**Kick-off: six-axis arc welding robot, 12 kg, 2,010 mm reach**

Our customers weld frames and pipework in medium and thick plate, mostly by hand. They need a floor-mounted welding arm that carries its own torch, wire feeder and wire spool. We plan 300 a year. It is a mid-priced product: cost matters, but not ahead of uptime.

**Work**
- Payload 12 kg, torch included, with its centre of mass up to 60 mm ahead of the tool face and 50 mm off its axis.
- Reach 2,010 mm, from the base's turning axis to the wrist centre.
- Repeatability ±0.1 mm.
- The arm serves the full circle round its base. The tool bends at least 130° each way and spins at least 300° each way.
- Speeds: at least 180°/s on the three main axes, 350°/s on the next two and 600°/s on the last.
- The wrist must enter frames through gaps of 260 mm.
- Two shifts a day.

**Surroundings**
- Spatter and grinding dust: wrist to IP65.
- The torch cable must not catch on clamps or work. It is 24 mm thick and may not be bent tighter than a 60 mm radius.
- Torch and wire are live, and welding current must not find a way through the robot.
- After two years without power the arm must still know its position.

**Fits**
- Floor plates with four M20 anchors on a 390 mm square.
- Tool face: six M4 on a 56 mm circle, a 4 mm dowel and a 68 mm pilot. The torch has three M4 screws on a 68 mm circle.
- Wire spools of 15 kg, 270 mm across and 103 mm wide.
- The control cabinet is a separate project. It has a 380 V three-phase supply of 3 kW.
- Arm with feeder, torch and full spool: at most 320 kg, for the customers' hoists.

Processes and suppliers are open.

## Design

**What the arm has to hold**

1. **Worst pose.** The arm is stretched level with 12 kg on it. With estimated link masses, J2 holds 9.81 × (30 × 0.38 + 28 × 0.8 + 16 × 1.45 + 3 × 1.84 + 12 × 1.95) ≈ 840 N m. J3 holds 9.81 × (28 × 0.04 + 16 × 0.69 + 3 × 1.08 + 12 × 1.19) ≈ 290 N m.

2. **Wrist.** The tool's centre of mass lies 105 + 60 mm ahead of J5 and 50 mm off axis, a lever of 172 mm. That gives 20 N m, or 22 with the swing body. J6 sees 118 N × 0.05 m = 6 N m.

**Where the torch cable runs**

3. **Through the arm.** Outside, a 24 mm cable needs a slack loop at each wrist joint, and loops catch on clamps. Inside, it runs straight from the feeder through J4, between the beams of a forked wrist and out through the flange. J4's sleeve leaves 50 mm, the nylon guide tube 30 and the flange's rubber sleeve 25. A bow between the beams gives the length that J5's bending takes up; as drawn it rises up to about 20 mm above them.

4. **Feeder on the elbow, spool on the turret.** The feeder sits behind J3 in line with the forearm, so it partly balances it. The full spool and its hub (16.7 kg) would add 16.7 × 9.81 × 0.76 = 125 N m to J2 up there, so they stay on the turret.

5. **J5 and J6 motors in the fork's bridge.** Motors behind the elbow would need two more hollow shafts around the cable. In the fork their 1.8 kg costs J3 only about 13 N m and J4 about 1. Belts bring the drive to the wrist centre, and the wrist is 228 mm wide over its caps.

**Six drives**

6. **No balancer on J2.** The reducer's 1,225 N m covers 840 N m at rest, so holding the arm needs no spring or parallel link. Either would cut the lifting power but add joints; the cabinet's energy store is to cover that.

| Axis | Needs, N m | Rated, N m | Ratio | Motor speed at full axis speed |
|---|---|---|---|---|
| J1 | acceleration | 980 (2,450 peak) | 116.4 | 3,880 of 4,500 rpm |
| J2 | 840 | 1,225 | 121 | 4,440 of 4,500 |
| J3 | 290 | 410 | 126 | 4,620 of 5,000 |
| J4 | 23 | 30 | 75 | 5,000 of 6,000 |
| J5 | 22 | 25 | 65.6 | 4,700 of 6,000 |
| J6 | 6 | 10 | 40 | 5,090 of 6,000, with J5 moving |

The motors' rated torques give 14.3 × 121 = 1,730 N m at J2 and 4.1 × 126 = 517 at J3 before losses. J1 swings about 160 kg m² when stretched, so its peak gives 2,450 / 160 = 15 rad/s² and full speed in about 0.2 s. The lower arm holds everyday moves to about 0.4 s (item 12).

7. **Reducers.** Cycloidal units drive J1 to J3 and serve as the axis bearings. J1's allows 2,450 N m of tilt in work, against an estimated 1,160 at rest. J2's full peak would bring 3,700, which it bears only in an emergency stop. Everyday moves must therefore keep J2 below about 840 + 2,220 × (2,450 − 1,160) / (3,700 − 1,160) ≈ 1,970 N m. J4 and J5 have strain wave units on crossed rollers. J6 has a belt, a bevel pair and a spur pair, because its motor must stay clear of the cable.

8. **J1's motor stands off the axis.** On the axis it would block the harness. A 24-tooth pinion drives a 76-tooth centre gear, module 2, on a hollow reducer, and the leads rise through a 54 mm sleeve. We hob the pair before hardening and don't yet grind the flanks, which the check below asks for. About 0.2 mm of backlash remains: 0.2 / 76 / 36.75 × 2,010 = 0.14 mm at full reach, or ±0.07.

**A full circle, and then a stop**

9. **Swinging stop on J1.** A fixed stop as wide as the lever's 48 mm head, with an 18 mm pin at 238 mm radius, would take (48 + 18) / 238 rad = 16° from the circle. A lever that swings 45° each way gives that back. Peak torque puts 2,450 / 0.238 = 10 kN on it.

10. **Buffers on J2 and J3.** J2's front buffer lies only 132 mm from the axis and takes 3,060 / 0.132 = 23 kN, so it is 50 mm across; the rear one is 36. The links meet the buffers end on, and no screw carries the blow. At full speed the stretched arm brings J2's buffers ½ × 112 × 3.84² ≈ 0.8 kJ; whether they catch that, and J3's theirs, isn't shown and has to be worked out.

**Links for 300 a year**

11. **Sand castings.** The links are hollow, curved and carry many seats. At this volume patterns and cores pay and die-casting tools don't; welded links would need many formed pieces and stress relief.
   - Base: cast iron. Turret: ductile iron. Both stay below or near J2, where weight costs little torque and stiffness helps.
   - Lower arm, elbow, forearm tube, fork and swing body: A356, heat-treated to T6 before any cut.
   - Patterns have 1.5° of draft, and the main machined faces carry 3 mm of stock.

12. **Lower arm.** It is a closed box, 760 mm between axes, with 9 mm basic walls. J1 bends it sideways at every move. The back wall swells inward by 18 and 6 mm near the hubs, so that it runs into their walls without a sharp ridge. The estimated stress at the J2 hub is 47 MPa reversed with J1 at 1,740 N m, against about 60 that the casting bears. At J1's full peak it would be 47 × 2,450 / 1,740 = 66, so everyday moves must stay below that peak. A crack there would drop the arm, so the controller must cap them at 1,450 N m: 47 × 1,450 / 1,740 = 39 MPa, a margin of 1.5, with full speed in about 0.4 s. At its end that takes 1,450 × 3.5 = 5.1 kW before losses, more than the supply's 3 kW, so it too needs the cabinet's energy store; without it J1 takes longer.

13. **The rest.**
   - Plain shafts, nut and pins: turned 42CrMo4.
   - Gears and J6's pinion shaft: 16MnCr5, hobbed and case-hardened.
   - Connector box, rear cover and belt covers: sand-cast A356.
   - Flat covers and brackets: laser-cut sheet, bent where needed.
   - Nose plate and cap: milled aluminium.
   - Bought: motors with brakes and absolute encoders, reducers, belts, pulleys, bevel gears, bearings, seals, buffers, connectors, feeder, torch and spool.

**Live wire, moving leads**

14. **Insulation.** A 3 mm phenolic flange and three shoulder bushes part the torch from the wrist. The feeder stands on 26 mm insulating spacers. The wire enters through a ceramic liner in nylon.

15. **Harness.** Six cables twist in the J1 sleeve by up to an estimated 340° a metre, so they are torsion cable for 360. Two trunks, 14 and 16 mm, go on through the hollow lower arm. One clip on the turret and one in the arm hold both, which leaves long free lengths to twist at J2 and J3.

16. **Position memory.** Two 3.6 Ah cells feed the encoders at 0.33 mA: 2 × 3.6 / 0.00033 / 8,760 = 2.5 years. The battery board draws on either, so one holds while the other is changed.

**Order of assembly**

1. Fit lever, pins and buffers to the base. Bolt the J1 reducer and gear to the turret, lower both onto the base and bolt from beneath.
2. Add sleeve, seal, J1 motor and J2 drive, then bolt on the lower arm through its hub.
3. Fit the J3 drive to the elbow and bolt the elbow on.
4. Build the wrist on the bench, its leads plugged in before the motors go in, setting the spur mesh by its eccentric sleeve and the bevel mesh by a shim.
5. Bolt the tube to the fork through its rear holes, add the J4 reducer and slide the forearm into the elbow.
6. Thread the harness, plug in the J4 motor and fit it with its belt, grease and close.
7. Mount feeder, spool and torch, and set the zeros at their marks.

**Service.** J5 and J6 leads unplug behind the elbow's small cover. Belts slide sideways off plain driven pulleys. The cells come out with their cover.

**Check against the brief**

The model that follows has neither a J1 stop that catches the arm at full speed nor the cabinet's energy store; both must be worked out before release.

| Target | Verdict |
|---|---|
| 12 kg payload | met at rest: J2 to J6 hold it below their ratings; in motion to be tested |
| Reach 2,010 mm | met: 220 + 760 + √(215² + 1,008²) = 2,011. A forearm tube 3 mm shorter would miss it by 2 mm: 220 + 760 + √(215² + 1,005²) = 2,008 |
| Repeatability ±0.1 mm | missed at the wire at full reach: J1's backlash alone can take ±0.07 at the wrist centre, 0.14 on a reversal, and 0.07 × 2,497 / 2,010 = ±0.09 at the wire. J6's gears add ±0.03 there, ±0.12 in all. J1's flanks must be ground after hardening, for less backlash, and the arm then tested |
| Full circle; bend 130°; spin 300° | met: ±180°; 145° and 160°; ±360° |
| Speeds | met by motor speed: 200, 220, 220, 400, 430 and 720°/s; missed by J2 lifting the stretched arm, at about 153°/s, until the cabinet has its energy store; with it, to be tested |
| 260 mm gap | met with the fork square to the gap: 228; missed when rolled by 37°: about 267. The bridge and covers must be slimmer, or the customers asked whether entering square is enough |
| Two shifts | to be tested: lower arm fatigue and J1 cable twist both have thin margins |
| IP65 wrist | to be tested |
| Cable clear of work; 60 mm bend | met in the forearm; missed at the fork, where the bow can catch: it needs higher beams, a guard or a flatter path, and its bend is to be tested at both ends of J5 |
| Insulation | to be tested |
| Two years without power | met by calculation, with two fresh cells only: 2.5. Half a year switched off in all uses up the spare, so a change interval or larger cells must be settled |
| Anchors, tool face, torch, spool | met: four 22 mm holes on a 390 square; six M4 on 56, 4 mm dowel, 68 pilot; three M4 on 68; spool 270 × 103 |
| 3 kW supply | missed when J2 lifts the stretched arm fast: before losses that takes 840 × 3.14 = 2.6 kW at the 180°/s asked for, and 3.2 kW at J2's full 220°/s. If reducer, motor and driver pass on an estimated 75%, even 180°/s draws 2.6 / 0.75 = 3.5 kW. The controller must hold what all the drives together draw from the supply to 3 kW. By itself that would slow J2 there to 3,000 × 0.75 / 840 = 2.7 rad/s, about 153°/s, so the cabinet must store energy for such short peaks. How much, with the arm speeding up and other axes moving, has to be worked out with the cabinet's project |
| 320 kg | met: estimated 283 |
| Mid price | not costed; to be done before release |

**Not accepted.** The J1 stop bears the drive's peak torque, but not a full-speed overrun of ½ × 160 × 3.5² ≈ 1.0 kJ. The controller's limits and the brakes must prevent that, and the pin is renewed after a crash. Both can fail, so the stop itself must be made to catch the loaded arm at full speed, with the drive still pushing, and to yield far enough that the jolt doesn't break the lower arm. That need is missed. A stop that yielded evenly over 0.2 rad, 48 mm at the pin, would brake the arm with 1,000 / 0.2 = 5,000 N m. That puts 47 × 5,000 / 1,740 = 135 MPa into the lower arm and (5,000 + 2,450) / 0.238 = 31 kN on the pin, which bends from 23 kN on. What the lower arm bears in one blow, the yielding piece with its force and stroke, and the room for it and for the harness past J1's range have to be worked out.

**Trade-off I accept.** J6's motor must also turn when J5 moves.

**Still open.** Current, gas and wire hoses to the feeder run outside the lower arm, clamped on site. Their loops at the joints can catch and aren't in the model yet; their path must be laid out.

design.py (build123d, millimetres) builds the pieces and their assembly, and ends with product, the parts list, where each made piece names the folder of its shop programs. Its other words: bodies: what moves as one, the first standing still; joins: how the copies of a body hold; joints: a tree, each at 0 in the pose drawn; stops: copies that meet at the end of a range; couples: gears, screws, belts and cables; followers: pushed along until they touch; cables: drawn only; order: each copy with the way it comes from, and how far; show: about six seconds of the product at work; stands: false if it is held, hung or bolted down; mounted: what a wall, door or bench holds; pushed: stays until it is moved on; yearly: how many are made in a year; spec: the ratings, loads, sizes and flows of such a product; drives: what moves each axis; tools: tool points with their payload. Part 1 of 6:

FILE: design.py
"""Six-axis hollow-wrist arc welding arm, 12 kg at 2010 mm, with wire feeder, spool and torch.

Links are drawn in side frames: X along the link, Y across it, Z toward the side of the motors ("near").
The controller stands in a cabinet of its own and is left out; the cables end at the base's connectors.
"""
import functools
import math

from build123d import *


# ---- Axes and pose
J2_X, J2_Z = 220, 505
ARM, OFFSET, FOREARM, FLANGE = 760, 215, 1008, 105
LEAN, RISE, DROP = 16.4, 23.5, 59.5  # lower arm back from upright, forearm above level, torch below level

# ---- Shop sizes
PITCH = {3: 0.5, 4: 0.7, 5: 0.8, 6: 1.0, 8: 1.25, 10: 1.5, 12: 1.75}
CLEAR = {3: 3.4, 4: 4.5, 5: 5.5, 6: 6.6, 8: 9, 10: 11, 12: 13.5, 20: 22}
HEAD = {3: 5.5, 4: 7, 5: 8.5, 6: 10, 8: 13, 10: 16, 12: 18}
KEY_AF = {3: 2.5, 4: 3, 5: 4, 6: 5, 8: 6, 10: 8, 12: 10}
STOCK, DRAFT, LEAD = 3, 1.5, 0.5  # machining stock, draft of patterns, lead-in of seats
CAST_GAP = 4  # from a cover's raw inside to what it covers
SLIP, CASE_SLIP, WIDE_SLIP = 0.03, 0.08, 0.1  # play of bored pilots, of the reducers in their milled seats, and of the others; taken off the shaft
SMALL_NIP, NIP = 0.01, 0.02  # grip of small and large bearing seats, M7 and N7
SMALL_SHAFT_NIP, SHAFT_NIP = 0.009, 0.01  # and of shafts, k5 to m5
BOND = 0.02  # play of a bearing ring that slides in and is bonded
WASHER = {4: (9, 4.3, 0.8), 5: (10, 5.3, 1), 6: (12, 6.4, 1.6), 10: (20, 10.5, 2), 12: (24, 13, 2.5)}  # ISO 7089: outside, bore, thickness
CORD_DEPTH, CORD_WIDTH = 0.8, 1.3  # an O-ring's room in cords: it is squeezed 20% and fills 75%
CARRIER_DOWEL, TUBE_DOWEL, SWING_DOWEL = (8, 20), (6, 16), (4, 10)  # diameter, length: they clock each link to its neighbour
DIAMOND_LAND, DIAMOND_WAIST = 0.2, 0.7  # the first two stand far from their pilots, so they are diamond pins: their lands and their waist, in diameters

# ---- Zero marks: with an axis at its zero, a gauge pin or key drops into both links
ZERO_KEY, J1_ZERO_PIN, J5_ZERO_PIN = 6, 8, 4
J1_ZERO, J2_ZERO_R, J3_ZERO, J5_ZERO_R, J6_ZERO = (190, 250), 130, (86, 156.5), 64, (46, 60)  # radius, direction

# ---- Servo motors: square, length, length of the square part, pilot, bolt circle, screw, shaft, shaft length
MOTOR_130 = (130, 248, 195, 110, 145, 8, 22, 45)
MOTOR_80 = (80, 150, 118, 70, 90, 6, 19, 35)
MOTOR_60 = (60, 100, 82, 50, 70, 4, 11, 27)
MOTOR_40 = (40, 95, 76, 30, 46, 4, 8, 27)
MOTOR_CORD = {MOTOR_130: 2, MOTOR_80: 1.5}  # of the O-ring round the pilot
# Plugs of J4 to J6. Power: 2 x 4 ways at 5.08, with two left empty between the phases and the brake pair. Encoder: 2 x 4 ways at 2.5, one for the screen.
PLUGS = ((14, 24, 42), (14, 9, 32))  # width, height, length of a mated pair
MOTOR_PLUGS = {MOTOR_60: ((-8, -23, 90), (13, -25.5, 0)), MOTOR_40: ((0, -13, 90), (-15.5, 2, 90))}  # place and turn of each on the motor's end

# ---- Cycloidal reducers: flange, flange thickness, body, body toward the motor, seat to output face, output face,
# then the bolt circles (diameter, count, screw) of case and output
RV1 = (250, 24, 199, 22, 52, 166, (226, 12, 10), (132, 9, 12))
RV2 = (221, 26, 186, 26, 57, 160, (204, 16, 10), (126, 12, 12))
RV3 = (159, 20, 133, 22, 48, 112, (146, 16, 6), (86, 9, 10))
O_RING_CORD, O_RING_Z, FACE_RING = 3, -10, {RV2: 98, RV3: 62}  # O-rings on the cases, and bores of those on the output faces

# ---- Base and connector box
BASE_R, BASE_H, BASE_WALL, FOOT, FOOT_T, PAD_Z = 208, 270, 9, 460, 21, 27
ANCHORS, FOOT_DOWEL = 390, (145, 200)  # square of the four M20 anchors
OUTLET_Z, OUTLET_RING, OUTLET_PLUG = 181, (10, 2), (14, 1.5, 8)  # J1's grease outlet: bore and cord of its O-ring; thread, pitch and length of its plug
DECK_TOP, DECK_UNDER, DRAINS = 193, 173, (310, 6)
REAR_X, NECK_W, NECK_Z = -247, 170, 160
CONNECTOR_Y, CONNECTOR_BOLTS = (30, -30), (103, 32)
BATTERY_AT, BATTERY_COVER, BATTERY_WINDOW, BATTERY_BOLTS = (-302, 100, -88), (84, 100), (64, 80), (72, 88)  # on the box's far side
CELL, CELL_Y, CELL_REACH, BOARD, BOARD_H = (17.5, 50.5), 28, 15, (54, 18, 46), 12  # size A cells; board: length, width, holes apart
BOARD_PLUGS = (14, 3, -14)  # of the two cells and of the encoders, from the middle of the battery board
STOP_R, STOP_Z, STOP_T, STOP_FACE, STOP_SWING, STOP_LUG_W = 238, 218, 15, -231, 45, 160
STOP_NECK, STOP_HEAD, STOP_TAIL = (10, 29.6), (24, 46), (16, 54)  # half widths, and how far from the pivot
# J1's peak torque puts 10 kN on the stop. The turret's pin is the piece that gives: it bends from 23 kN on, before the lever, and is renewed after a crash.
STOP_D, STOP_NIP, STOP_PIN_L, LEVER_PIN_L = 18, 0.05, (20, 28), (30, 16)  # the pins' lengths: in the seat, standing out
STOP_LUG_T, STOP_NOSE_W = 48, 60  # the lug, through to the base's inside, and the turret's nose
STOP_RING_D, STOP_RING_AT = 36, 42  # the lever's two buffers
BOX_END, BOX_TILT, BOX_H, BOX_FLANGE, PLATE_T = (-368, 115), 15, 138, 8, 4
INSERT_L, GLAND_DEPTH, GLAND_PITCH, EARTH_AT = 18, 60, 32, (-62, 0)  # behind the connector plate
GLANDS = {16: (25, 30, 31), 14: (20, 25, 27), 10: (16, 19, 23), 6: (12, 15, 21)}  # for each cable: thread, spanner, height

# ---- Turret
PLATE_Z, LEDGE_X, LEDGE_Z = 275, -270, 333
J1_SEAT, J1_GEAR_Z, J1_ROOF, J1_MOTOR_Z = 245, 275, 316, 332
J1_MODULE, J1_TEETH, J1_FACE, J1_BEARING = 2, (24, 76), 20, 99  # pinion and centre gear; the motor's bearing from +X
# The J1 pair is hobbed with 0.24 of backlash, and has 0.17 to 0.2 once quenched. Run-out takes 0.04 of that at most, and pilots and bores 0.12 at their limits.
J1_THINNING = 0.12  # of each tooth: about 0.07 mm either way at full reach. A gear maker would grind the flanks after hardening
J1_SLEEVE, J1_SEAL, J1_SLEEVE_CORD, J1_SLEEVE_RING_Z = (60, 54), (60, 75, 8), 2, 200
J1_GEAR_BOLTS, J1_GEAR_PILOT = (77, 6, 5), (90, 3)
J1_LEADS = [(10, -11, 14), (6, -18, -2), (10, 8, 12), (6, 16, -2), (14, -8, -13), (16, 8, -13)]  # in the sleeve: diameter, X, Z
CLAMP_BOLTS, CLAMP_T = [(-45, -20), (45, -20)], 3  # of the plate that grips them
HARNESS_OUT, HARNESS_HEEL, HARNESS_H, HARNESS_W, HARNESS_T, HARNESS_HOLES = 106, 26, 100, 40, 6, [(0, -14), (0, 14)]
# Each trunk is a braided sleeve round the leads themselves: power 6 + 3 x 5, laid up to 12.7; signal 4 x 5 + 6, laid up to 14.1.
TRUNKS, TRUNK_LOOP, TRUNK_REACH = ((14, 8.5), (16, -7.5)), 31, 26  # power and signal trunk: diameter, offset from the middle of the pair; their clips
TRUNK_BEND, TRUNK_BOWS, TRUNK_BUSH = 64, (-345, -305), (56, 50)  # where they move: bend radius; how far they bow out at J2 and J3; hole and bore of the hubs' bushes
J2_BUFFER, J2_BUFFER_W = (36, 34, 12, 6), -130  # diameter, height, screw, height of its seat
J2_FRONT_BUFFER, J2_FRONT_AT, J2_FRONT_TILT = (50, *J2_BUFFER[1:]), (145, 324), 25  # nearer to the axis, so thicker; it lies square to the lower arm's front wall
J2_BLOCK, J2_BLOCK_STOCK, J2_BLOCK_CUTTER = (32, 30, 100), 7, 20  # the cast block behind it: half its flank, its crest, its heel; stock at the parting
J2_SEAT, J2_MOTOR_W, J2_RIM, J2_SKIRT, J2_POCKET = -21, 32, 112, -70, 204
SHOULDER_WIDE = [(358, 643, 137), (70, 643, 148), (70, 284, 6), (207, 284, 3), (170, 335, 18), (358, 412, 137)]  # corners and their radii
SHOULDER_RIM = [(339, 624, 118), (86, 624, 132), (86, 289, 6), (160, 289, 3), (146, 346, 18), (339, 425, 118)]
LEDGE_BLEND = [(58, -198, -126, 278, 328, 30), (70, -193, -127, 280, 308, 22), (92, -180, -130, 282, 292, 8)]
SHOULDER_BLEND = [(104, 87, 153, 280, 328, 20), (117, 88, 152, 281, 306, 16), (136, 92, 146, 282, 291, 7)]
SPOOL_PAD_W, LIFTING = 244, (182, (58, 135, 212, 270))  # radius and directions of the holes for transport brackets

# ---- Lower arm: rows of (along, front edge, back edge, far face, near face, fullness)
ARM_MID, ARM_WALL, ARM_COVER_T = -135, 9, 3
ARM_ROWS = [(10, -112, 122, -190, -88, 4.5), (60, -101, 135, -192, -87, 4.5), (120, -87, 143, -193, -86, 4.5), (200, -70, 146, -191, -86, 4.5), (300, -53, 146, -186, -86, 4.5), (400, -41, 142, -181, -86, 4.5),
            (500, -36, 136, -177, -86, 4.5), (600, -42, 126, -174, -86, 4.5), (680, -62, 114, -172, -86, 4.5), (730, -76, 103, -171, -87, 4.5), (765, -82, 88, -170, -88, 4.5)]
ARM_HUB2, ARM_HUB3 = (136, -75, -200, 100), (92, -65, -178, 66)  # radius, near face, far face, radius of the opening
HUB_FLOOR = 22
HUB_INSIDES = ((16, 18), (8, 12))  # at J2 and J3: fillet round the floor, thickness of the opening's rim
ARM_HAUNCH = (18, 6)  # the back wall swells inward by so much at the core's two rows next to each hub, and so runs on into the hub's wall
ARM_COVER, ARM_CLIP, ARM_CLIP_POST = (400, 50, 116, 90, -186), (0, -TRUNK_REACH + 6), 30  # centre, size, face: it carries the trunks' one clip in the arm, on a post
SCOOPS = ([(178, -2), (190, -42), (215, -46), (300, -35), (420, -19), (505, -6), (498, 12), (455, 45), (410, 74), (340, 72), (250, 52), (195, 25)],
          [(160, 75), (172, 42), (205, 66), (270, 87), (340, 97), (362, 105), (335, 116), (240, 123), (160, 121), (140, 108)])
CLAMP_HOLES = [(290, 15), (290, 40), (570, 30), (570, 55)]  # in both faces, for the clamps of the welding cable
LUG_R, LUG_ANGLES, LUG_W, LUG_SIZE, LUG_BLEND = 111, (180, 137), -60, (28, 52, 11), (4, -83)  # the blend: how far it spreads, where it starts

# ---- Elbow
HUB3_R, J3_RIM, J3_SKIRT, J3_SEAT, J3_MOTOR_W, J3_POCKET = 90, 76, -60, -20, 22, 144
NECK = [(0, -60), (30, -80), (66, -69), (120, -38), (180, 11), (220, 58), (246, 102), (260, 145), (240, 185), (180, 195), (140, 175), (130, 125), (104, 100), (70, 85), (30, 76), (-15, 30)]
NECK_HALF, ELBOW_WALL = 52, 7
BARREL = [(86, 124), (86, 160), (85, 200), (82, 250), (78, 290)]  # radius, along
BARREL_REAR, BARREL_FRONT, REAR_DEPTH, KEEL = 124, 290, 46, 104
REAR_BOLT_R, REAR_BOLT_ANGLES = 78, (0, 60, 120, 240, 300)
BIG_COVER, SMALL_COVER = (183, 211, 110, 64, 88), (145, 62, 76, 48, 55)  # centre, size, face
PAD_BLEND = [(64, 126, 282, 167, 258, 30), (79, 127, 264, 173, 249, 18), (86.5, 128, 240, 177, 245, 9)]  # the big cover's pad runs out toward the barrel's front
NECK_BLEND = [(50, 150, 240, 180, 116, 24), (56, 153, 238, 179, 139, 18), (69, 160, 232, 178, 172, 5)]
USER_PADS, USER_PAD_V, USER_HOLE_W = (134, 186), 309, 18
DATUM_PAD = (192, OFFSET, 130, 40, -87)  # on the barrel's far side; the casting is first held by it
BRACKET_V, BRACKET_U, BRACKET_W, BRACKET_H, BRACKET_T = 93, (-312, 45), (-45, 105), 27, 3
# The arm's lugs strike J3's buffers end on, and press them against a cast dog of 42 by 32: 15 MPa in it at J3's peak torque, 150 in a crash of 70 kN.
DOG_ANGLES, DOG_R, DOG_W = (10.3, 51.7), (96, 128), (-34, -82)  # directions of the buffers' faces; the dog's radii; its root inside the neck, and its top
J3_BUFFER, J3_BUFFER_W = (25, 20, 6, 12), -69  # diameter, height, stud, its length
ENTRY_D, TRUNK_WAY, FEEDER_LEAD = 40, 180, 6  # the trunks' hole, and the direction from the signal trunk to the power trunk in it
JUNCTION_WINDOW, TIE_BASE, TIE, TIE_U = (64, 36, 12), (28, 5, 3.5), (4.8, 1), -6  # the tie's base: square, height, depth of its slot; the tie: width, thickness
J3_LEADS, J3_WINDOW, J3_SEAL_R = ((6, -9), (5, 3)), (30, 17), 79  # diameter and offset of power and encoder lead
J4_BULKHEAD, J4_PILOT_END, J4_RING_X, J4_OUT = (236, 246), 258, 267.5, 295
J4_BODY, J4_RING, J4_BOLTS, J4_PLATE_T = 110, 142, (96, 8, 5), 8
J4_SHAFT, J4_SLEEVE, J4_BEARING, J4_BELT_U = (60, 55), (53.5, 50), (60, 75, 7), 109
J4_INPUT, J4_INPUT_D, J4_INPUT_BOLTS, J4_SLEEVE_BOLTS, J4_SLEEVE_X = 238, 74, (68, 4, 3), (64, 3, 3), 98
J4_MOTOR_PLATE_T, J4_CLAMP_Y, J4_LEAD_R, J4_GROMMETS = 5, 37, 52, (88, 60)  # the grommets' directions: J6's leads, J5's
PLATE_DOWEL, J4_DATUM = (4, 12), 82  # two dowels put the J4 plate's bearing on the reducer's axis; they are placed from a bore that is cut with its seat
DOWEL_SLOT = 6  # the first dowel locates the plate; the second lies in a slot of this length, which points at the first, and only clocks it
GUIDE_TUBE, GUIDE_TUBE_X, GUIDE_BUSH, GUIDE_BUSH_X, TIE_X = (35, 30), (74, 681), (39, 47, 12), 667, (125, 305)  # the torch cable's own tube; bush: outside, flange, length
LEAD_D, LEAD_BEND, LEAD_ANGLES, TORCH_CABLE_D = 5, 15.4, (103, 87, 71, 55), 24  # the wrist's four leads lie on that tube

# ---- Forearm and wrist fork, from the roll axis
TUBE = [(74.8, 291), (73.5, 312), (68, 342), (62.5, 380), (58.5, 420), (56.5, 460), (56, 500), (56.5, 543), (60, 583), (65, 611), (73, 643)]
TUBE_BORE, TUBE_END, TUBE_BOLTS, TUBE_SEATS, TUBE_PILOT, FLUTE_W = 96, 643, (128, 6, 8), (313, 631), 104, 20
FORK_BOLTS, TUBE_DOWEL_AT = (TUBE_BOLTS[0], 6, 6), ((61, 30), (61, 90))  # in line with the tube's screws, so that a straight driver passes their holes
ARCH = [(653, 3, 32), (853, 3, 520), (1015, -54, 8), (1033, 0, 8), (1025, 53, 8), (848, 104, 850), (653, 104, 36)]  # corners and their radii
HUB5_R, FORK_GAP, FORK_W, FORK_POCKET, COVER_W, CAP_D = 61, 68, 86, 72, 108, 110  # widths
CAP_BOLTS, CAP_T, COVER_SEAT = (98, 3, 3), 6, 98
LEAD_WINDOW, LEAD_SEAL_X, SEAL_T = (40.5, -28.5, 17, 39), 664, 10  # into the motor room: centre, size
LEAD_HOLES, LEAD_SLANT = [(37, -16.5 - 8 * k) for k in range(4)], 35
BELT_COVER_SCREWS = [(725, 12.5), (781, 12), (837, 7.5), (893, -3.5), (825, 89), (888, 79), (946, 65.5)]

# ---- Belts, HTD 3M: teeth of motor pulley, driven pulley and belt
BELT_PITCH, BELT_W, PULLEY_W, PULLEY_BOSS = 3, 9, 12.7, 7
BELT_4, BELT_5, BELT_6 = (32, 80, 103), (32, 42, 241), (18, 72, 211)
J5_BEARING, J6_BEARING = 168.1, 164.8  # direction of each motor from the wrist centre
WRIST_BELT_W, MOTOR_PLATE_T, BELT_TRAVEL = 93, 4, 2  # each motor slides so far either way

# ---- Swing body, along the tool axis
BEVEL_FACE, BEVEL_SEAT, J6_SHIFT, NOSE_CHAMFER, NOSE_SPIGOT = 5, (7.99, 8), 0.2, 5, 1.5
BEVEL_PINS, PULLEY_KEY = ((2, 10, 21), (2.5, 14, 15)), (2, 10, 1.2)  # spring pins: diameter, length, from the apex; key: square, length, depth in the shaft
NOSE_R, NOSE_REAR, NOSE_JOINT, NOSE_FRONT, CHEEK_R, CHEEK_W = 54, 47, 78, 100, 44, 66
J5_OUT_W, J5_SEAT, J5_BODY, J5_FLANGE, J5_BOLTS, J5_OUT_BOLTS = 52, 76, 72, 93, (83, 8, 4), (28, 6, 5)
TRUNNION_BEARING, TRUNNION_BOLTS, TRUNNION_PILOT = (60, 78, 10), (51, 4, 4), 42
# The J5 reducer locates the swing body. The trunnion's bearing is pressed onto the trunnion; its outer ring slides into the fork with it, and is bonded where the shim puts it.
TRUNNION_SEAT, TRUNNION_ROOM = 16, 0.5  # depth of the fork's seat, and the ring's room over its floor
TRUNNION_BEARING_W = FORK_W - TRUNNION_SEAT + TRUNNION_ROOM
J6_MODULE, J6_TEETH, J6_GEAR_X, BEVEL_TEETH = 1, (16, 80), (66, 76), (15, 30)
J6_OFFSET = J6_MODULE * sum(J6_TEETH) / 2
# The spur pair is hobbed with 0.08 of backlash, for the quench. An eccentric sleeve sets it to 0.02 at its tightest tooth, and a shim sets the bevel mesh:
# 3 to 5 minutes of play at the flange, 0.03 mm either way at the wire.
J6_THINNING, BEVEL_THINNING = 0.04, 0.015  # of each tooth. A gear maker would grind the flanks after hardening
PINION_SLEEVE, ECCENTRIC, SLEEVE_FLAT, SLEEVE_SCREWS, BEVEL_SHIM = 26, 0.5, 1.5, 7, 0.5
# The flange runs on preloaded crossed rollers, both rings clamped: they bear 175 N m of tilt, and the torch's 3 N m moves the wire by about 0.02.
FLANGE_BEARING, FLANGE_BEARING_X, FLANGE_SHIM, NOSE_SPLIT, NOSE_SHOULDER, NOSE_PILOT = (50, 66, 8), 79, 0.3, 85, 61, 86
FLANGE_SEAL, TAIL_SEAL, TAIL_SEAL_X, SEAL_LEAD = (68, 80, 7), (48, 62, 7), 50, (2, 2.5)  # a seal's land begins with a cone: how much smaller, how long
FLANGE_NUT, FLANGE_NUT_X, FLANGE_NUT_HOLES, FLANGE_RELIEF, FLANGE_KEY_X = (50, 1, 60), (58, 65), (55, 4, 2.5), (48.4, 63, 65.5), 72  # nut: thread, pitch, outside
PINION_BEARING, PINION_BEARING_X, INPUT_BEARING, INPUT_BEARING_W = (10, 19, 5), (24, 56), (8, 22, 11), 73
FLANGE_BORE, FLANGE_HEAD, FLANGE_TAIL, TOOL_BOLTS, NOSE_BOLTS, SWING_DOWEL_AT = 42, 91, 47.5, (56, 6, 4), (97, 6, 4), (21, 0)

# ---- Welding fittings
FEEDER_U, FEEDER_V, FEEDER_W, FEEDER_FEET, FEEDER_HINGES = (-298, -60), (122, 318), (-48, 108), (-205, -113), (-250, -107)
SPOOL_Z, SPOOL_D, SPOOL_W, GUARD_D, GUARD_T, GUARD_H, GUARD_GAP, SPOOL_BRACKET_T = 403, 270, 103, 325, 2, 105, (110, 195), 8
GUIDE_FOOT, GUIDE_ANGLE, GUIDE_L, GUIDE_W, GUIDE_T = (-98, 372), 119, 258, 45, 6
GUIDE_TIP, GUIDE_BEND, GUIDE_BOLTS, SPOOL_HUB_BOLTS = 95, 10, (18, 48), (60, 3, 6)
ADAPTER_D, ADAPTER_L, MOUNT_BOLTS, NECK_BEND, NECK_ANGLE, NECK_TIP = 86, 16, (68, 3, 4), 395, 22, 98
MOUNT_D, MOUNT_BORE, MOUNT_FOOT = 80, 32, 8
INSULATOR_T, INSULATOR_BORE, TORCH_BUSH = 3, 27, (6, 10, 9, 1.5)  # the screws' bushes: sleeve, its length, collar, its thickness
MOUNT_X = FLANGE + ADAPTER_L + INSULATOR_T


# ======== Places ========
WAYS = {"+Z": ((1, 0, 0), (0, 0, 1)), "-Z": ((1, 0, 0), (0, 0, -1)), "+X": ((0, 1, 0), (1, 0, 0)), "-X": ((0, 1, 0), (-1, 0, 0)), "+Y": ((1, 0, 0), (0, 1, 0)), "-Y": ((1, 0, 0), (0, -1, 0))}
FLIP = Rot(180, 0, 0)


def seat(x, y, z, way="+Z"):
    """A place on a face; its z points out of the metal."""
    return Location(Plane((x, y, z), *WAYS[way]))


def polar(r, angle, x=0, y=0):
    return x + r * math.cos(math.radians(angle)), y + r * math.sin(math.radians(angle))


def ring(place, circle, phase=0):
    """Places on a bolt circle (diameter, count)."""
    return [place * Pos(*polar(circle[0] / 2, phase + 360 * k / circle[1])) for k in range(circle[1])]


def between(circle, k=0):
    """The point of a bolt circle that lies between its screws k and k + 1."""
    return polar(circle[0] / 2, 360 * (k + 0.5) / circle[1])


def grid(place, dx, dy):
    return [place * Pos(x * dx / 2, y * dy / 2) for x in (-1, 1) for y in (-1, 1)]


def raised(places, h):
    return [p * Pos(0, 0, h) for p in places]


def behind(places, t):
    """The same places, on the other face of a wall t thick."""
    return [p * Pos(0, 0, -t) * FLIP for p in places]


def belt_span(belt):
    """Centre distance at which a toothed belt is taut."""
    r1, r2 = (n * BELT_PITCH / (2 * math.pi) for n in belt[:2])
    span = belt[2] * BELT_PITCH / 2
    for _ in range(30):
        a = math.asin((r1 - r2) / span)
        span = (belt[2] * BELT_PITCH - r1 * (math.pi + 2 * a) - r2 * (math.pi - 2 * a)) / (2 * math.cos(a))
    return span


# ======== Outlines and bodies ========
def outline(points, r=0):
    """A face through corners (x, y) or (x, y, radius); r rounds those that name no radius."""
    face = Face(Wire.make_polygon([(p[0], p[1], 0) for p in points]))
    face = face if face.normal_at().Z > 0 else Face(Wire.make_polygon([(p[0], p[1], 0) for p in points[::-1]]))
    for p in points:
        if radius := p[2] if len(p) > 2 else r:
            face = face.fillet_2d(radius, [min(face.vertices(), key=lambda v: math.hypot(v.X - p[0], v.Y - p[1]))])
    return face


def rectangle(x0, x1, y0, y1, r=0):
    return outline([(x0, y0), (x1, y0), (x1, y1), (x0, y1)], r)


def centred(w, h, r=0):
    return rectangle(-w / 2, w / 2, -h / 2, h / 2, r)


def circle(d, x=0, y=0):
    return Pos(x, y) * Face(Wire.make_circle(d / 2))


def pear(r, far, small):
    """A circle about the origin, drawn out along +X to a smaller one."""
    a = math.degrees(math.acos((r - small) / far))
    p, q, s, t = polar(r, a), polar(small, a, far), polar(small, -a, far), polar(r, -a)
    return Face(Wire([Edge.make_three_point_arc(p, (-r, 0), t), Edge.make_line(t, s), Edge.make_three_point_arc(s, (far + small, 0), q), Edge.make_line(q, p)]))


def shrunk(face, by):
    return Face(face.outer_wire().offset_2d(-by))


def keeled(r, x, y, small):
    """A circle about the origin, drawn out along +X to two corners of radius small at (x, -y) and (x, y)."""
    a = math.degrees(math.atan2(y, x) + math.acos((r - small) / math.hypot(x, y)))
    upper = [polar(r, a), polar(small, a, x, y), polar(small, a / 2, x, y), (x + small, y)]
    lower = [(u, -v) for u, v in upper]
    return Face(Wire([Edge.make_three_point_arc(upper[0], (-r, 0), lower[0]), Edge.make_line(*lower[:2]), Edge.make_three_point_arc(*lower[1:]),
                      Edge.make_line(lower[3], upper[3]), Edge.make_three_point_arc(*upper[:0:-1]), Edge.make_line(upper[1], upper[0])]))


def slot(length, d):
    x, r = (length - d) / 2, d / 2
    ends = [Edge.make_three_point_arc((s * x, -s * r), (s * (x + r), 0), (s * x, s * r)) for s in (1, -1)]
    return Face(Wire([ends[0], Edge.make_line((x, r), (-x, r)), ends[1], Edge.make_line((-x, -r), (x, -r))]))


def prism(face, z0, z1):
    return extrude(Pos(0, 0, z0) * face, z1 - z0, dir=(0, 0, 1), clean=False, mode=Mode.PRIVATE).solid()


def rod(d, z0, z1):
    return Pos(0, 0, min(z0, z1)) * Solid.make_cylinder(d / 2, abs(z1 - z0))


def drafted(face, z0, z1, edge=0):
    """A boss that narrows from z0 to z1; edge rounds its top."""
    boss = Solid.extrude_taper(Pos(0, 0, z0) * face, (0, 0, z1 - z0), DRAFT) if z1 > z0 else drafted(face, -z0, -z1).mirror(Plane.XY)
    return boss.fillet(edge, boss.faces().sort_by(Axis.Z)[-1 if z1 > z0 else 0].edges()) if edge else boss


def parted(face, z0, z1, edge=0, parting=0):
    """A body that is widest at the parting and drafted both ways."""
    return drafted(face, parting, z1, edge).fuse(drafted(face, parting, z0, edge))


def tongue(x0, x1, root, tip, r):
    return outline([(x0, root), (x1, root), (x1, tip, r), (x0, tip, r)])


def blend(shape, levels, side=1):
    """A cast blend: a smooth solid through levels (z, sizes of the shape), on the near (1) or the far (-1) side of the parting."""
    return Solid.make_loft([Pos(0, 0, side * z) * shape(*sizes).outer_wire() for z, *sizes in levels])


def gabled(solid, x0, x1, y0, y1):
    """What lies of a solid within these bounds at the parting; its flat ends get their draft from them."""
    reach = max(abs(z) for z in (solid.bounding_box().min.Z, solid.bounding_box().max.Z)) + 1
    return solid & parted(rectangle(x0, x1, y0, y1), -reach, reach)


def spun(profile):
    """A solid about Z from corners (r, z) or (r, z, radius)."""
    return revolve(Plane.XZ * outline(profile), Axis.Z, clean=False, mode=Mode.PRIVATE).solid()


def flowing(profile):
    """A solid about Z whose side is a smooth curve through (r, z)."""
    side = Edge.make_spline([(r, 0, z) for r, z in profile])
    ends = [side @ 1, Vector(0, 0, profile[-1][1]), Vector(0, 0, profile[0][1]), side @ 0]
    return Solid.revolve(Face(Wire([side, *(Edge.make_line(a, b) for a, b in zip(ends, ends[1:]))])), 360, Axis.Z)


def loop(points):
    return Wire([Edge.make_spline(points, periodic=True, parameters=list(range(len(points) + 1)))])


def slab(points, levels, count=64):
    """A cushion over a smooth, anticlockwise outline; levels are (z, how far the outline has drawn in)."""
    curve = Edge.make_spline(points, periodic=True)
    rim = [(curve @ (k / count), Vector(0, 0, 1).cross(curve % (k / count))) for k in range(count)]
    return Solid.make_loft([loop([p + n * inset + Vector(0, 0, z) for p, n in rim]) for z, inset in levels])


def limb(rows, mid, wall=0):
    """A smooth solid along X through rows (x, y0, y1, z0, z1, fullness), widest at z = mid and drafted from there."""
    def half(x, y, b, high, n):
        turns = [math.radians(t) for t in (0, 2, 8, 20, 35, 55, 72, 84, 90, 96, 108, 125, 145, 160, 172, 178, 180)]
        lean = abs(high) * math.tan(math.radians(DRAFT))
        rise = [round(math.sin(t), 9) ** (2 / n) for t in turns]
        points = [(x, y + (b - lean * r) * math.copysign(abs(round(math.cos(t), 9)) ** (2 / n), math.cos(t)), mid + high * r) for t, r in zip(turns, rise)]
        steps = (0, 0.5, 1, 1.5, 2, 2.7, 3.6, 4.8, 7, 9.2, 10.4, 11.3, 12, 12.5, 13, 13.5, 14)
        return Edge.make_spline(points, parameters=list(steps))

    return Solid.make_loft([Wire([half(x, (y0 + y1) / 2, (y1 - y0) / 2 - wall, high, n) for high in (z1 - wall - mid, z0 + wall - mid)]) for x, y0, y1, z0, z1, n in rows])


def involute(module, teeth, shift=0, backlash=0):
    """One flank of a 20 degree tooth, from root to tip: (radius, half angle of the tooth)."""
    r, a = module * teeth / 2, math.radians(20)
    base, root, tip = r * math.cos(a), r - module * (1.25 - shift), r + module * (1 + shift)
    half = (math.pi * module / 2 + 2 * shift * module * math.tan(a) - backlash) / (2 * r) + math.tan(a) - a
    radii = [max(base, root) + (tip - max(base, root)) * f for f in (0, 0.25, 0.6, 1)]
    flank = [(q, half - math.tan(math.acos(base / q)) + math.acos(base / q)) for q in radii]
    return ([(root, half)] if root < base - 0.01 else []) + flank


def gear(module, teeth, shift=0, thinning=0.1):
    """The outline of a spur gear with a tooth on +X."""
    flank, edges = involute(module, teeth, shift, thinning), []
    for k in range(teeth):
        rising, falling, following = ([polar(r, 360 * j / teeth + side * math.degrees(a)) for r, a in flank] for j, side in ((k, -1), (k, 1), (k + 1, -1)))
        for side in (rising, falling):
            edges += [Edge.make_three_point_arc(side[-4], side[-2], side[-1])] + ([Edge.make_line(*side[:2])] if len(side) > 4 else [])
        edges += [Edge.make_line(rising[-1], falling[-1]), Edge.make_line(falling[0], following[0])]
    face = Face(Wire(edges))
    return face if face.normal_at().Z > 0 else -face


# ======== Machined features ========
# Each one is cut from the piece that is being built, and noted in FEATURES for its programs.
FEATURES = []
POINT, JIG_POINT = (0.5 / math.tan(math.radians(a / 2)) for a in (140, 118))  # height of a carbide drill's point and of the drill press's, per mm of diameter


def cut(kind, places, tool, **sizes):
    places = places if isinstance(places, list) else [places]
    FEATURES.append(dict(kind=kind, places=places, **sizes))
    with Locations(*places):
        add(tool, mode=Mode.SUBTRACT)


def face_off(place, region, above=8):
    """An open face: all that stands over it within the region."""
    cut("face", place, prism(region, 0, above), region=region, above=above)


def pocket(place, region, depth, above=0, cutter=None):
    cut("pocket", place, prism(region, -depth, above + 0.01), region=region, depth=depth, above=above, cutter=cutter)


def bore(places, d, depth, above=0, lead=0, fit=False):
    """A round seat with a flat floor; fit: H7."""
    r, top = d / 2, above + 0.01
    mouth = [(r, -lead), (r + lead, 0), (r + lead, top)] if lead else [(r, top)]
    cut("bore", places, spun([(0, -depth), (r, -depth), *mouth, (0, top)]), d=d, depth=depth, above=above, lead=lead, fit=fit)


def drill(places, d, depth, above=0):
    cut("drill", places, spun([(0, -depth - POINT * d), (d / 2, -depth), (d / 2, above + 0.01), (0, above + 0.01)]), d=d, depth=depth, above=above)


def ream(places, d, depth, in_jig=False):
    """On the mill the reamer stops 1 short of the drill's point; in a jig it runs down to it."""
    core = d - 0.2
    foot = [(0, -depth - 1 - JIG_POINT * d), (d / 2, -depth - 1)] if in_jig else [(0, -depth - 1 - POINT * core), (core / 2, -depth - 1), (core / 2, -depth), (d / 2, -depth)]
    cut("ream", places, spun([*foot, (d / 2, 0.01), (0, 0.01)]), d=d, depth=depth)


def tap(places, m, depth, pitch=None, drilled=None, in_jig=False):
    pitch = pitch or PITCH[m]
    core, end = round((m - pitch) * 10 + 0.01) / 10, drilled or depth + 2.5 * pitch
    cut("tap", places, spun([(0, -end - (JIG_POINT if in_jig else POINT) * core), (core / 2, -end), (core / 2, -depth), (m / 2, -depth), (m / 2, 0.01), (0, 0.01)]), d=m, depth=depth, pitch=pitch, core=core, end=end)


def dowel_hole(places, size, in_jig=False):
    ream(places, size[0], size[1] / 2 + 0.5, in_jig)


def zero_notch(place, length, depth):
    pocket(place, slot(length, ZERO_KEY), depth, above=STOCK, cutter=4)


def motor_seat(place, motor, depth):
    """The pilot's bore, and round its mouth the recess for the O-ring."""
    cord = MOTOR_CORD[motor]
    bore(place, motor[3] + 2 * CORD_WIDTH * cord, CORD_DEPTH * cord)
    bore(place * Pos(0, 0, -CORD_DEPTH * cord), motor[3], depth - CORD_DEPTH * cord, lead=0.3, fit=True)


def turned(outside, inside=()):
    """A turned body: both lists of (diameter, z) run from the low end to the high one."""
    hollow = [(d / 2, z) for d, z in inside[::-1]] or [(0, outside[-1][1]), (0, outside[0][1])]
    section = Plane.XZ * outline([(p[0] / 2, *p[1:]) for p in outside] + hollow)
    FEATURES.append(dict(kind="turned", outside=outside, inside=inside, solid=revolve(section, Axis.Z).solid()))


def stepped(*steps, inner=False, edge=LEAD):
    """A profile for turned() from steps (diameter, from, to), with both its ends chamfered."""
    points, by = [(d, z) for d, *ends in steps for z in ends], 2 * edge if inner else -2 * edge
    (d0, z0), (d1, z1) = points[0], points[-1]
    return [(d0 + by, z0), (d0, z0 + edge), *points[1:-1], (d1, z1 - edge), (d1 + by, z1)]


def hob(teeth, module, z0, z1, thinning, shift=0):
    FEATURES.append(dict(kind="hob", teeth=teeth, module=module, z0=z0, z1=z1, shift=shift, backlash=thinning))
    add(rod(module * (teeth + 6), z0, z1).cut(prism(gear(module, teeth, shift, thinning), z0, z1)), mode=Mode.SUBTRACT)


def chase(m, pitch, z0, z1, inner=False):
    """A thread that the lathe cuts; it is drawn plain."""
    FEATURES.append(dict(kind="thread", m=m, pitch=pitch, z0=z0, z1=z1, inner=inner))


def keyway(width, to, z0, z1):
    FEATURES.append(dict(kind="keyway", width=width, to=to, z0=z0, z1=z1))
    add(prism(rectangle(0, to, -width / 2, width / 2), z0, z1), mode=Mode.SUBTRACT)


def flat(d, depth, z0, z1):
    """A flat on a shaft's +Y side, for a set screw."""
    place = Rot(0, 0, 90) * seat(d / 2 - depth, 0, (z0 + z1) / 2, "+X")
    pocket(place, centred(d / 2 + 12, z1 - z0, 2.1), 0, above=depth + 0.5, cutter=4)


def blank(face, t):
    """A flat piece, cut from sheet."""
    FEATURES.append(dict(kind="blank", face=face, t=t, solid=extrude(face, t, dir=(0, 0, 1)).solid()))


def pierced(face, *holes):
    """The face less the holes: each is a face, or a diameter with its centres."""
    cuts = [c for h in holes for c in ([circle(h[0], *tuple(p.position if isinstance(p, Location) else p)[:2]) for p in h[1]] if isinstance(h, tuple) else [h])]
    return face.cut(*cuts).face()


# ======== Frames of the links, and the places that two pieces share ========
SIDE = Rot(90, 0, 0)
LOWER = SIDE * Pos(J2_X, J2_Z) * Rot(0, 0, 90 + LEAN)
ELBOW = LOWER * Pos(ARM, 0) * Rot(0, 0, RISE - 90 - LEAN)
ROLL = ELBOW * Pos(0, OFFSET)
SWING = ROLL * Pos(FOREARM, 0) * Rot(0, 0, -RISE - DROP)
ALONG = seat(0, 0, 0, "+X")  # lays a round piece's Z along a link's X

BOX_SEAT = Pos(*BOX_END) * Rot(0, 0, -BOX_TILT) * Location(Plane((0, 0, 0), (0, 0, 1), (-1, 0, 0)))
BOX_BOLTS = [(y, z) for y in (-60, 60) for z in (75, 130)]
BOX_TAPS = [seat(REAR_X, y, z, "-X") for y, z in BOX_BOLTS]
BOX_PLATE_HOLES = [(x, y) for x in (-76, 76) for y in (-55, 0, 55)]
BATTERY_SEAT = seat(*BATTERY_AT, "-Z")
BOX_EARTH, BASE_EARTH = (102, -56), Rot(0, 0, 140) * seat(56, 0, DECK_UNDER, "-Z")  # on the box's flange, and under the deck
FOOT_EARTH = seat(-FOOT_DOWEL[0], FOOT_DOWEL[1], PAD_Z)  # for the site's 16 mm2 earth conductor
J1_CASE = seat(0, J1_SEAT, 0, "-Y")
J1_CARRIER = ring(seat(0, 0, DECK_UNDER, "-Z"), RV1[7])
J1_SLEEVE_BOLTS = (76, 3)
J1_DOWEL, J1_OUTLET = (seat(*between(RV1[7], k), DECK_TOP) for k in (-1, 1))
J1_OUTLET_MOUTH = Rot(0, 0, 360 * 1.5 / RV1[7][1]) * seat(BASE_R + 3, 0, OUTLET_Z, "+X")
LEVER = seat(STOP_FACE, 0, STOP_Z, "-X")
LEVER_STOPS = [LEVER * Rot(0, 0, side * STOP_SWING) * Pos(-side * (STOP_TAIL[0] + STOP_RING_D / 2), STOP_RING_AT) for side in (-1, 1)]
LEVER_PINS = [LEVER, *LEVER_STOPS]
DRAIN_HOLES = ring(seat(0, 0, DECK_TOP), DRAINS, 30)
LIFTING_HOLES = [seat(x, 300, z, "+Y") for x, z in (polar(LIFTING[0], a) for a in LIFTING[1])]
CLAMP_TAPS = [seat(x, y, z, way) for z, way in ((-85, "+Z"), (-188, "-Z")) for x, y in CLAMP_HOLES]
J1_PINION = polar(J1_MODULE * sum(J1_TEETH) / 2, J1_BEARING)  # X and Z in the turret
J1_MOTOR = seat(J1_PINION[0], J1_MOTOR_Z, J1_PINION[1], "+Y")
J1_PLUGS = [seat(x, J1_ROOF, z, "+Y") for x, z in ((-62, -10), (-35, -55))]
J1_CLAMP = seat(0, J1_MOTOR_Z, 0, "+Y")
J2_CASE, J2_MOTOR = seat(J2_X, J2_Z, J2_SEAT, "-Z"), seat(J2_X, J2_Z, J2_MOTOR_W)
J2_PLUGS = ring(J2_MOTOR, (154, 2), 0)
J2_FLANK = Pos(*J2_FRONT_AT) * Rot(0, 0, J2_FRONT_TILT)  # x points out of it
J2_BUFFERS = [seat(-120, 308, J2_BUFFER_W, "+Y"), J2_FLANK * seat(0, 0, J2_BUFFER_W, "+X")]  # the lower arm meets them end on, 2 to 3 degrees past its range
HARNESS_PAD = seat(42, 308, -165, "+Y")
HARNESS_BOLTS = [HARNESS_PAD * Pos(*p) for p in HARNESS_HOLES]
STOP_PIN = seat(STOP_R, PLATE_Z, 0, "-Y")
SPOOL_BOLTS = [(x, 292) for x in (-32, 0, 32)]
J3_CASE, J3_MOTOR = seat(0, 0, J3_SEAT, "-Z"), seat(0, 0, J3_MOTOR_W)
J3_PLUGS = ring(J3_MOTOR, (106, 2), 90)
J3_LEAD_WAY = Pos(0, 0, 35) * Rot(0, 0, 10) * ALONG
DOG_FLANKS = [Rot(0, 0, a) * Pos(LUG_R, side * J3_BUFFER[1]) * Rot(0, 0, -side * 90) for a, side in zip(DOG_ANGLES, (1, -1))]  # x points out of each
J3_BUFFERS = [p * seat(0, 0, J3_BUFFER_W, "+X") for p in DOG_FLANKS]  # the lugs meet them 2 degrees past the range
BRACKET_BOLTS = [seat(u, BRACKET_V, w, "+Y") for u in (-25, 25) for w in (-25, 45)]
HARNESS_ENTRY = seat(*SMALL_COVER[:2], -NECK_HALF - 2, "-Z")
REAR_FACE = seat(BARREL_REAR, OFFSET, 0, "-X")
REAR_COVER_BOLTS = [REAR_FACE * Pos(*polar(REAR_BOLT_R, a)) for a in REAR_BOLT_ANGLES]
J4_PLATE_HOLES, J4_PLATE_DOWELS = [(65, a) for a in (30, 135, 225, 330)], [polar(65, a) for a in (102, 316)]
J4_PLATE_BOLTS = [REAR_FACE * Pos(*polar(*p)) for p in J4_PLATE_HOLES]
J4_HOLES = ring(seat(J4_BULKHEAD[1], OFFSET, 0, "+X"), J4_BOLTS, 22.5)
J4_SPAN = belt_span(BELT_4)
J4_GROMMET_AT = [polar(J4_LEAD_R, -a) for a in J4_GROMMETS]
J4_CLAMPS = [(0, side * J4_CLAMP_Y) for side in (-1, 1)]  # from the motor's axis: clear of the belt
TUBE_DOWELS = [ALONG * Pos(*polar(*p), x) for p, x in zip(TUBE_DOWEL_AT, (J4_OUT, TUBE_END))]
J5_MOTOR, J6_MOTOR = polar(belt_span(BELT_5), J5_BEARING, FOREARM), polar(belt_span(BELT_6), J6_BEARING, FOREARM)
J5_PLATE_BOLTS, J6_PLATE_BOLTS = [(-12, -37.5), (45, -18), (45, 16)], [(-33, -18), (-33, 14), (4, -31)]
PINION_LOCKS = [seat(PINION_BEARING_X[0] + 9, ECCENTRIC + side * SLEEVE_SCREWS / 2, -CHEEK_W, "-Z") for side in (-1, 1)]  # one against the other, they turn the sleeve and lock it


def hub_cover_bolts(hub):
    return 2 * hub[3] + 14, 6


def cover_bolts(cover):
    return grid(seat(*cover[:2], cover[4]), cover[2] - 13, cover[3] - 13)

# ======== Base ========
@functools.cache
def base_skin():
    half, top = FOOT / 2, BASE_H + STOCK
    with BuildPart() as skin:
        with BuildSketch(Plane.XY.offset(-STOCK)):  # foot with waisted sides
            RectangleRounded(FOOT, FOOT, 35)
            with PolarLocations(half - 10 + 1000, 4):
                Circle(1000, mode=Mode.SUBTRACT)
        extrude(amount=FOOT_T + STOCK, taper=DRAFT)
        add(spun([(0, 0), (BASE_R + 10.5, 0), (BASE_R + 10, FOOT_T - 0.5), (BASE_R + 5.2, FOOT_T, 4), (BASE_R, top), (0, top)]))
        add([p * drafted(circle(56), 10, PAD_Z + 2) for p in grid(Pos(), ANCHORS, ANCHORS)])
        add([Pos(FOOT_DOWEL[0], side * FOOT_DOWEL[1]) * drafted(circle(36), 10, PAD_Z) for side in (-1, 1)] + [FOOT_EARTH * drafted(circle(26), 10 - PAD_Z, 2)])
        for side in (-1, 1):  # ribs
            for angle, width in ((90, 86), (114.5, 31), (129, 24)):
                add(Rot(0, 0, side * angle) * drafted(rectangle(BASE_R - 30, BASE_R + 10.5, -width / 2 - 3, width / 2 + 3, 11), 10, top))
        add(drafted(rectangle(REAR_X - 5.9, -150, -NECK_W / 2 - 2, NECK_W / 2 + 2, 8), -STOCK, NECK_Z))
        add(drafted(rectangle(STOP_FACE - 5, -170, -STOP_LUG_W / 2 - 2, STOP_LUG_W / 2 + 2, 8), NECK_Z - 10, STOP_Z + 20))  # lug of the swinging stop
        inner, deck, boss = BASE_R - BASE_WALL, DECK_TOP - 1, DECK_TOP + 6
        add(spun([(0, boss), (95, boss), (98, deck, 4), (inner - 2, deck, 8), (inner, top + 1), (0, top + 1)]), mode=Mode.SUBTRACT)
        add(Rot(0, 0, -J1_ZERO[1]) * drafted(rectangle(J1_ZERO[0] - 12, inner + 6, -12, 12, 6), deck - 5, top))  # boss of the zero pin
        add(drafted(rectangle(STOP_FACE + 10, STOP_FACE + STOP_LUG_T, 6 - STOP_LUG_W / 2, STOP_LUG_W / 2 - 6, 3), deck - 5, STOP_Z + 20))  # the lug runs on inside
    return skin.part


@functools.cache
def base_room():
    inner, under = BASE_R - BASE_WALL, DECK_UNDER - STOCK  # the deck is 22 thick: 49 MPa under the arm's greatest tilting moment
    room = spun([(0, -STOCK), (inner + 5, -STOCK), (inner + 1, under, 10), (0, under)])
    return room.fuse(seat(0, 0, 0, "-X") * prism(rectangle(-48, 48, -142, -42, 12), 150, 275))


def make_base():
    under, rear = seat(0, 0, 0, "-Z"), seat(REAR_X, 0, 0, "-X")
    with BuildPart() as base:
        add(base_skin())
        add(base_room(), mode=Mode.SUBTRACT)
        drill(DRAIN_HOLES, 8, DECK_TOP - DECK_UNDER + STOCK + 1)
        face_off(under, centred(560, 560), above=12)
        pocket(under, rectangle(-70, 70, -250, 250), 5)  # relief between the feet
        drill(grid(under, ANCHORS, ANCHORS), CLEAR[20], PAD_Z + 3)
        ream([under * Pos(FOOT_DOWEL[0], side * FOOT_DOWEL[1]) for side in (-1, 1)], 12, PAD_Z + 1)
        bore(seat(0, 0, DECK_UNDER, "-Z"), 170, 0, above=STOCK + 1)
        tap(ring(seat(0, 0, DECK_UNDER, "-Z"), J1_SLEEVE_BOLTS) + [BASE_EARTH], 4, 10)
        face_off(seat(0, 0, BASE_H), circle(470))
        bore(grid(seat(0, 0, PAD_Z), ANCHORS, ANCHORS), 60, 0, above=4)
        bore(FOOT_EARTH, 30, 0, above=4)
        tap(FOOT_EARTH, 8, 15)
        ream(seat(*polar(J1_ZERO[0], -J1_ZERO[1]), BASE_H), J1_ZERO_PIN, 16)
        bore(seat(0, 0, DECK_TOP + 4), 210, 0, above=4)
        bore(seat(0, 0, DECK_TOP + 4), RV1[5], 4, lead=LEAD, fit=True)
        bore(seat(0, 0, DECK_TOP), J1_SLEEVE[0] + 2, DECK_TOP - DECK_UNDER + 1)  # clear of the sleeve, which the reducer centres
        dowel_hole(J1_DOWEL, CARRIER_DOWEL)
        bore(J1_OUTLET, OUTLET_RING[0] + 2.5 * OUTLET_RING[1], CORD_DEPTH * OUTLET_RING[1])
        drill(J1_OUTLET, 8, DECK_TOP - OUTLET_Z)
        tap(J1_OUTLET_MOUTH, OUTLET_PLUG[0], OUTLET_PLUG[2] + 5, pitch=OUTLET_PLUG[1], drilled=BASE_R + 4 - RV1[7][0] / 2, in_jig=True)
        drill(behind(J1_CARRIER, DECK_TOP - DECK_UNDER), CLEAR[12], DECK_TOP - DECK_UNDER + 1)
        face_off(rear, rectangle(-110, 110, -260, 20))
        tap(BOX_TAPS, 6, 16)
        face_off(LEVER, rectangle(-110, 110, -40, STOP_Z - NECK_Z))
        ream(LEVER_PINS, STOP_D, LEVER_PIN_L[0] - 1 - 2 * JIG_POINT, in_jig=True)  # the pins stand on the drill's cone
        tap(raised(LEVER_PINS, -LEVER_PIN_L[0]), 8, STOP_LUG_T - LEVER_PIN_L[0] + 2, in_jig=True)
    return base.part


@functools.cache
def connector_box_skin():
    top, bottom = ((BOX_SEAT * Pos(0, y, 4.5)).position for y in (BOX_H / 2 + 1, -BOX_H / 2 - 1))
    box = parted(outline([(REAR_X + 4.5, PAD_Z - 1), (REAR_X + 4.5, NECK_Z), (top.X, top.Y), (bottom.X, bottom.Y), (-305, PAD_Z - 1, 40)]), -NECK_W / 2, NECK_W / 2, edge=2)
    return box.fuse(BATTERY_SEAT * drafted(centred(*(size + 4 for size in BATTERY_COVER), 8), -6, 2))


@functools.cache
def connector_box_room():
    top, bottom = ((BOX_SEAT * Pos(0, y, -9)).position for y in (BOX_H / 2 - 6, -BOX_H / 2 + 6))
    front = REAR_X - BOX_FLANGE
    room = parted(outline([(front, PAD_Z + 6), (front, NECK_Z - 4), (top.X, top.Y), (bottom.X, bottom.Y), (-304, PAD_Z + 6, 30)], 6), -NECK_W / 2 + 5, NECK_W / 2 - 5, edge=3)
    return room.fuse(BOX_SEAT * parted(centred(137, 116, 8), -14, 30), seat(REAR_X, 92, 0, "+X") * parted(centred(100, 96, 12), -14, 30))


def make_connector_box():
    with BuildPart() as box:
        add(connector_box_skin())
        add(connector_box_room(), mode=Mode.SUBTRACT)
        face_off(seat(REAR_X, 92, 0, "+X"), centred(160, 200))
        drill([seat(REAR_X, z, y, "+X") for y, z in BOX_BOLTS], CLEAR[6], BOX_FLANGE + 2)
        tap(seat(REAR_X, *BOX_EARTH, "+X"), 4, BOX_FLANGE + 1)
        face_off(BOX_SEAT, centred(200, 170))
        bore([seat(REAR_X - BOX_FLANGE + 1, z, y, "-X") for y, z in BOX_BOLTS], 14, 0, above=4)
        bore(seat(REAR_X - BOX_FLANGE + 1, *BOX_EARTH, "-X"), 20, 0, above=4)
        tap([BOX_SEAT * Pos(x, y) for x, y in BOX_PLATE_HOLES], 5, 13)
        face_off(BATTERY_SEAT, centred(*(size + 8 for size in BATTERY_COVER)))
        pocket(BATTERY_SEAT, centred(*BATTERY_WINDOW, 10), 9, cutter=16)
        tap(grid(BATTERY_SEAT, *BATTERY_BOLTS), 4, 10)
    return box.part


# ======== Turret ========
UPRIGHT = seat(0, 0, 0, "+Y")  # lays a round piece's Z along the turret's Y


def block_outline(root):
    """The block behind J2's front buffer, from the level root in the plate upward."""
    half, crest, heel = J2_BLOCK
    foot, front, back = (tuple((J2_FLANK * Pos(*p)).position)[:2] for p in ((J2_BLOCK_STOCK, -half), (J2_BLOCK_STOCK, half), (J2_BLOCK_STOCK - crest, half)))
    return outline([(heel, root), (foot[0], root), foot, front, back], 6)


@functools.cache
def turret_skin():
    def section(w, f):
        return Pos(0, 0, w) * outline([tuple(u + (v - u) * f for u, v in zip(a, b)) for a, b in zip(SHOULDER_WIDE, SHOULDER_RIM)]).outer_wire()

    low = PLATE_Z - 1
    with BuildPart() as skin:
        add(gabled(UPRIGHT * spun([(0, J1_SEAT - 7), (124, J1_SEAT - 7), (139, 280), (122, 300), (92, J1_ROOF + 6), (0, J1_ROOF + 6)]), -200, 200, J1_SEAT - 6, J1_ROOF + 5))
        add(gabled(UPRIGHT * spun([(0, low - 2), (BASE_R, low - 2), (BASE_R, 293, 7), (110, 301), (0, 301)]), -250, 250, low - 1, 400))
        add([Solid.make_loft([section(w * t, f) for t, f in ((0, 0), (0.5, 0.37 * top), (1, top))]) for w, top in ((J2_RIM, 1), (J2_SKIRT, 0.3))])
        add(parted(rectangle(LEDGE_X, -125, low - 1.5, LEDGE_Z + 1, 6), -62, 62, edge=4))
        add([blend(tongue, LEDGE_BLEND, side) for side in (-1, 1)] + [blend(tongue, SHOULDER_BLEND)])
        add(parted(outline([(180, low - 2, 3), (STOP_R + 14, low - 2, 3), (STOP_R + 14, 301, 8), (180, 310, 3)]), -STOP_NOSE_W / 2, STOP_NOSE_W / 2, edge=2))  # nose of the stop pin
        add(drafted(rectangle(J1_PINION[0] - 74, 90, 282, J1_MOTOR_Z + 6, 6), 0, J1_PINION[1] + 70, edge=3))  # pad of the J1 motor
        add(drafted(rectangle(-52, 52, low + 1, 311, 8), 120, SPOOL_PAD_W + STOCK))
        for p, w in zip([J2_BUFFERS[0], HARNESS_PAD], (19, 25)):  # pads, run out to the parting side
            x, _, z = p.position
            add(drafted(rectangle(x - 20, x + 20, 284, 314.5, 5), 0, z - w))
        add(drafted(block_outline(282), 0, J2_BUFFER_W - J2_FRONT_BUFFER[0] / 2 - 2))
    return skin.part


@functools.cache
def turret_room():
    gears = UPRIGHT * spun([(0, 205), (RV1[2] / 2 - STOCK, 205), (RV1[2] / 2 - STOCK, J1_SEAT + 33, 3), (86, J1_SEAT + 38, 3), (85, 302, 4), (0, 303)])
    pinion = J1_MOTOR * spun([(0, -60), (30, -60, 2), (32, -14), (50, -9), (51, 30), (0, 30)])
    under_motor = J1_MOTOR * prism(rectangle(-62, 84, -58, 70, 22), -44, -24)
    neck = outline([(82, 311), (156, 305), (145, 348), (170, 374), (132, 402), (104, 450), (82, 450)], 7)
    window = seat(50, 385, -8, "-X") * prism(centred(74, 62, 14), -50, 0)
    leads = Pos(J2_X, J2_Z, 66) * Rot(0, 0, 238) * ALONG * prism(centred(46, 40, 12), 80, 150)
    motor = J2_MOTOR * spun([(0, STOCK), (122, STOCK, 8), (117, 45, 20), (J2_POCKET / 2, 66, 12), (J2_POCKET / 2, J2_RIM - J2_MOTOR_W), (J2_POCKET / 2 - 1, 110), (0, 110)])
    flange, body, depth = RV2[0] / 2 + 9, RV2[2] / 2 - STOCK, RV2[3] + 5
    reducer = J2_CASE * spun([(0, -70), (51, -70), (52, -depth), (body - 1, -depth, 3), (body, STOCK), (flange + 1.8, STOCK, 2), (flange, 80), (0, 80)])
    ledge = seat(-198, 0, 0, "+Y") * drafted(centred(118, 98, 12), 240, LEDGE_Z - 11, edge=5).transformed(offset=(-4, 0, 0))
    return gears.fuse(pinion, under_motor), parted(neck, -56, 84, edge=4).fuse(window, leads, motor, reducer), ledge
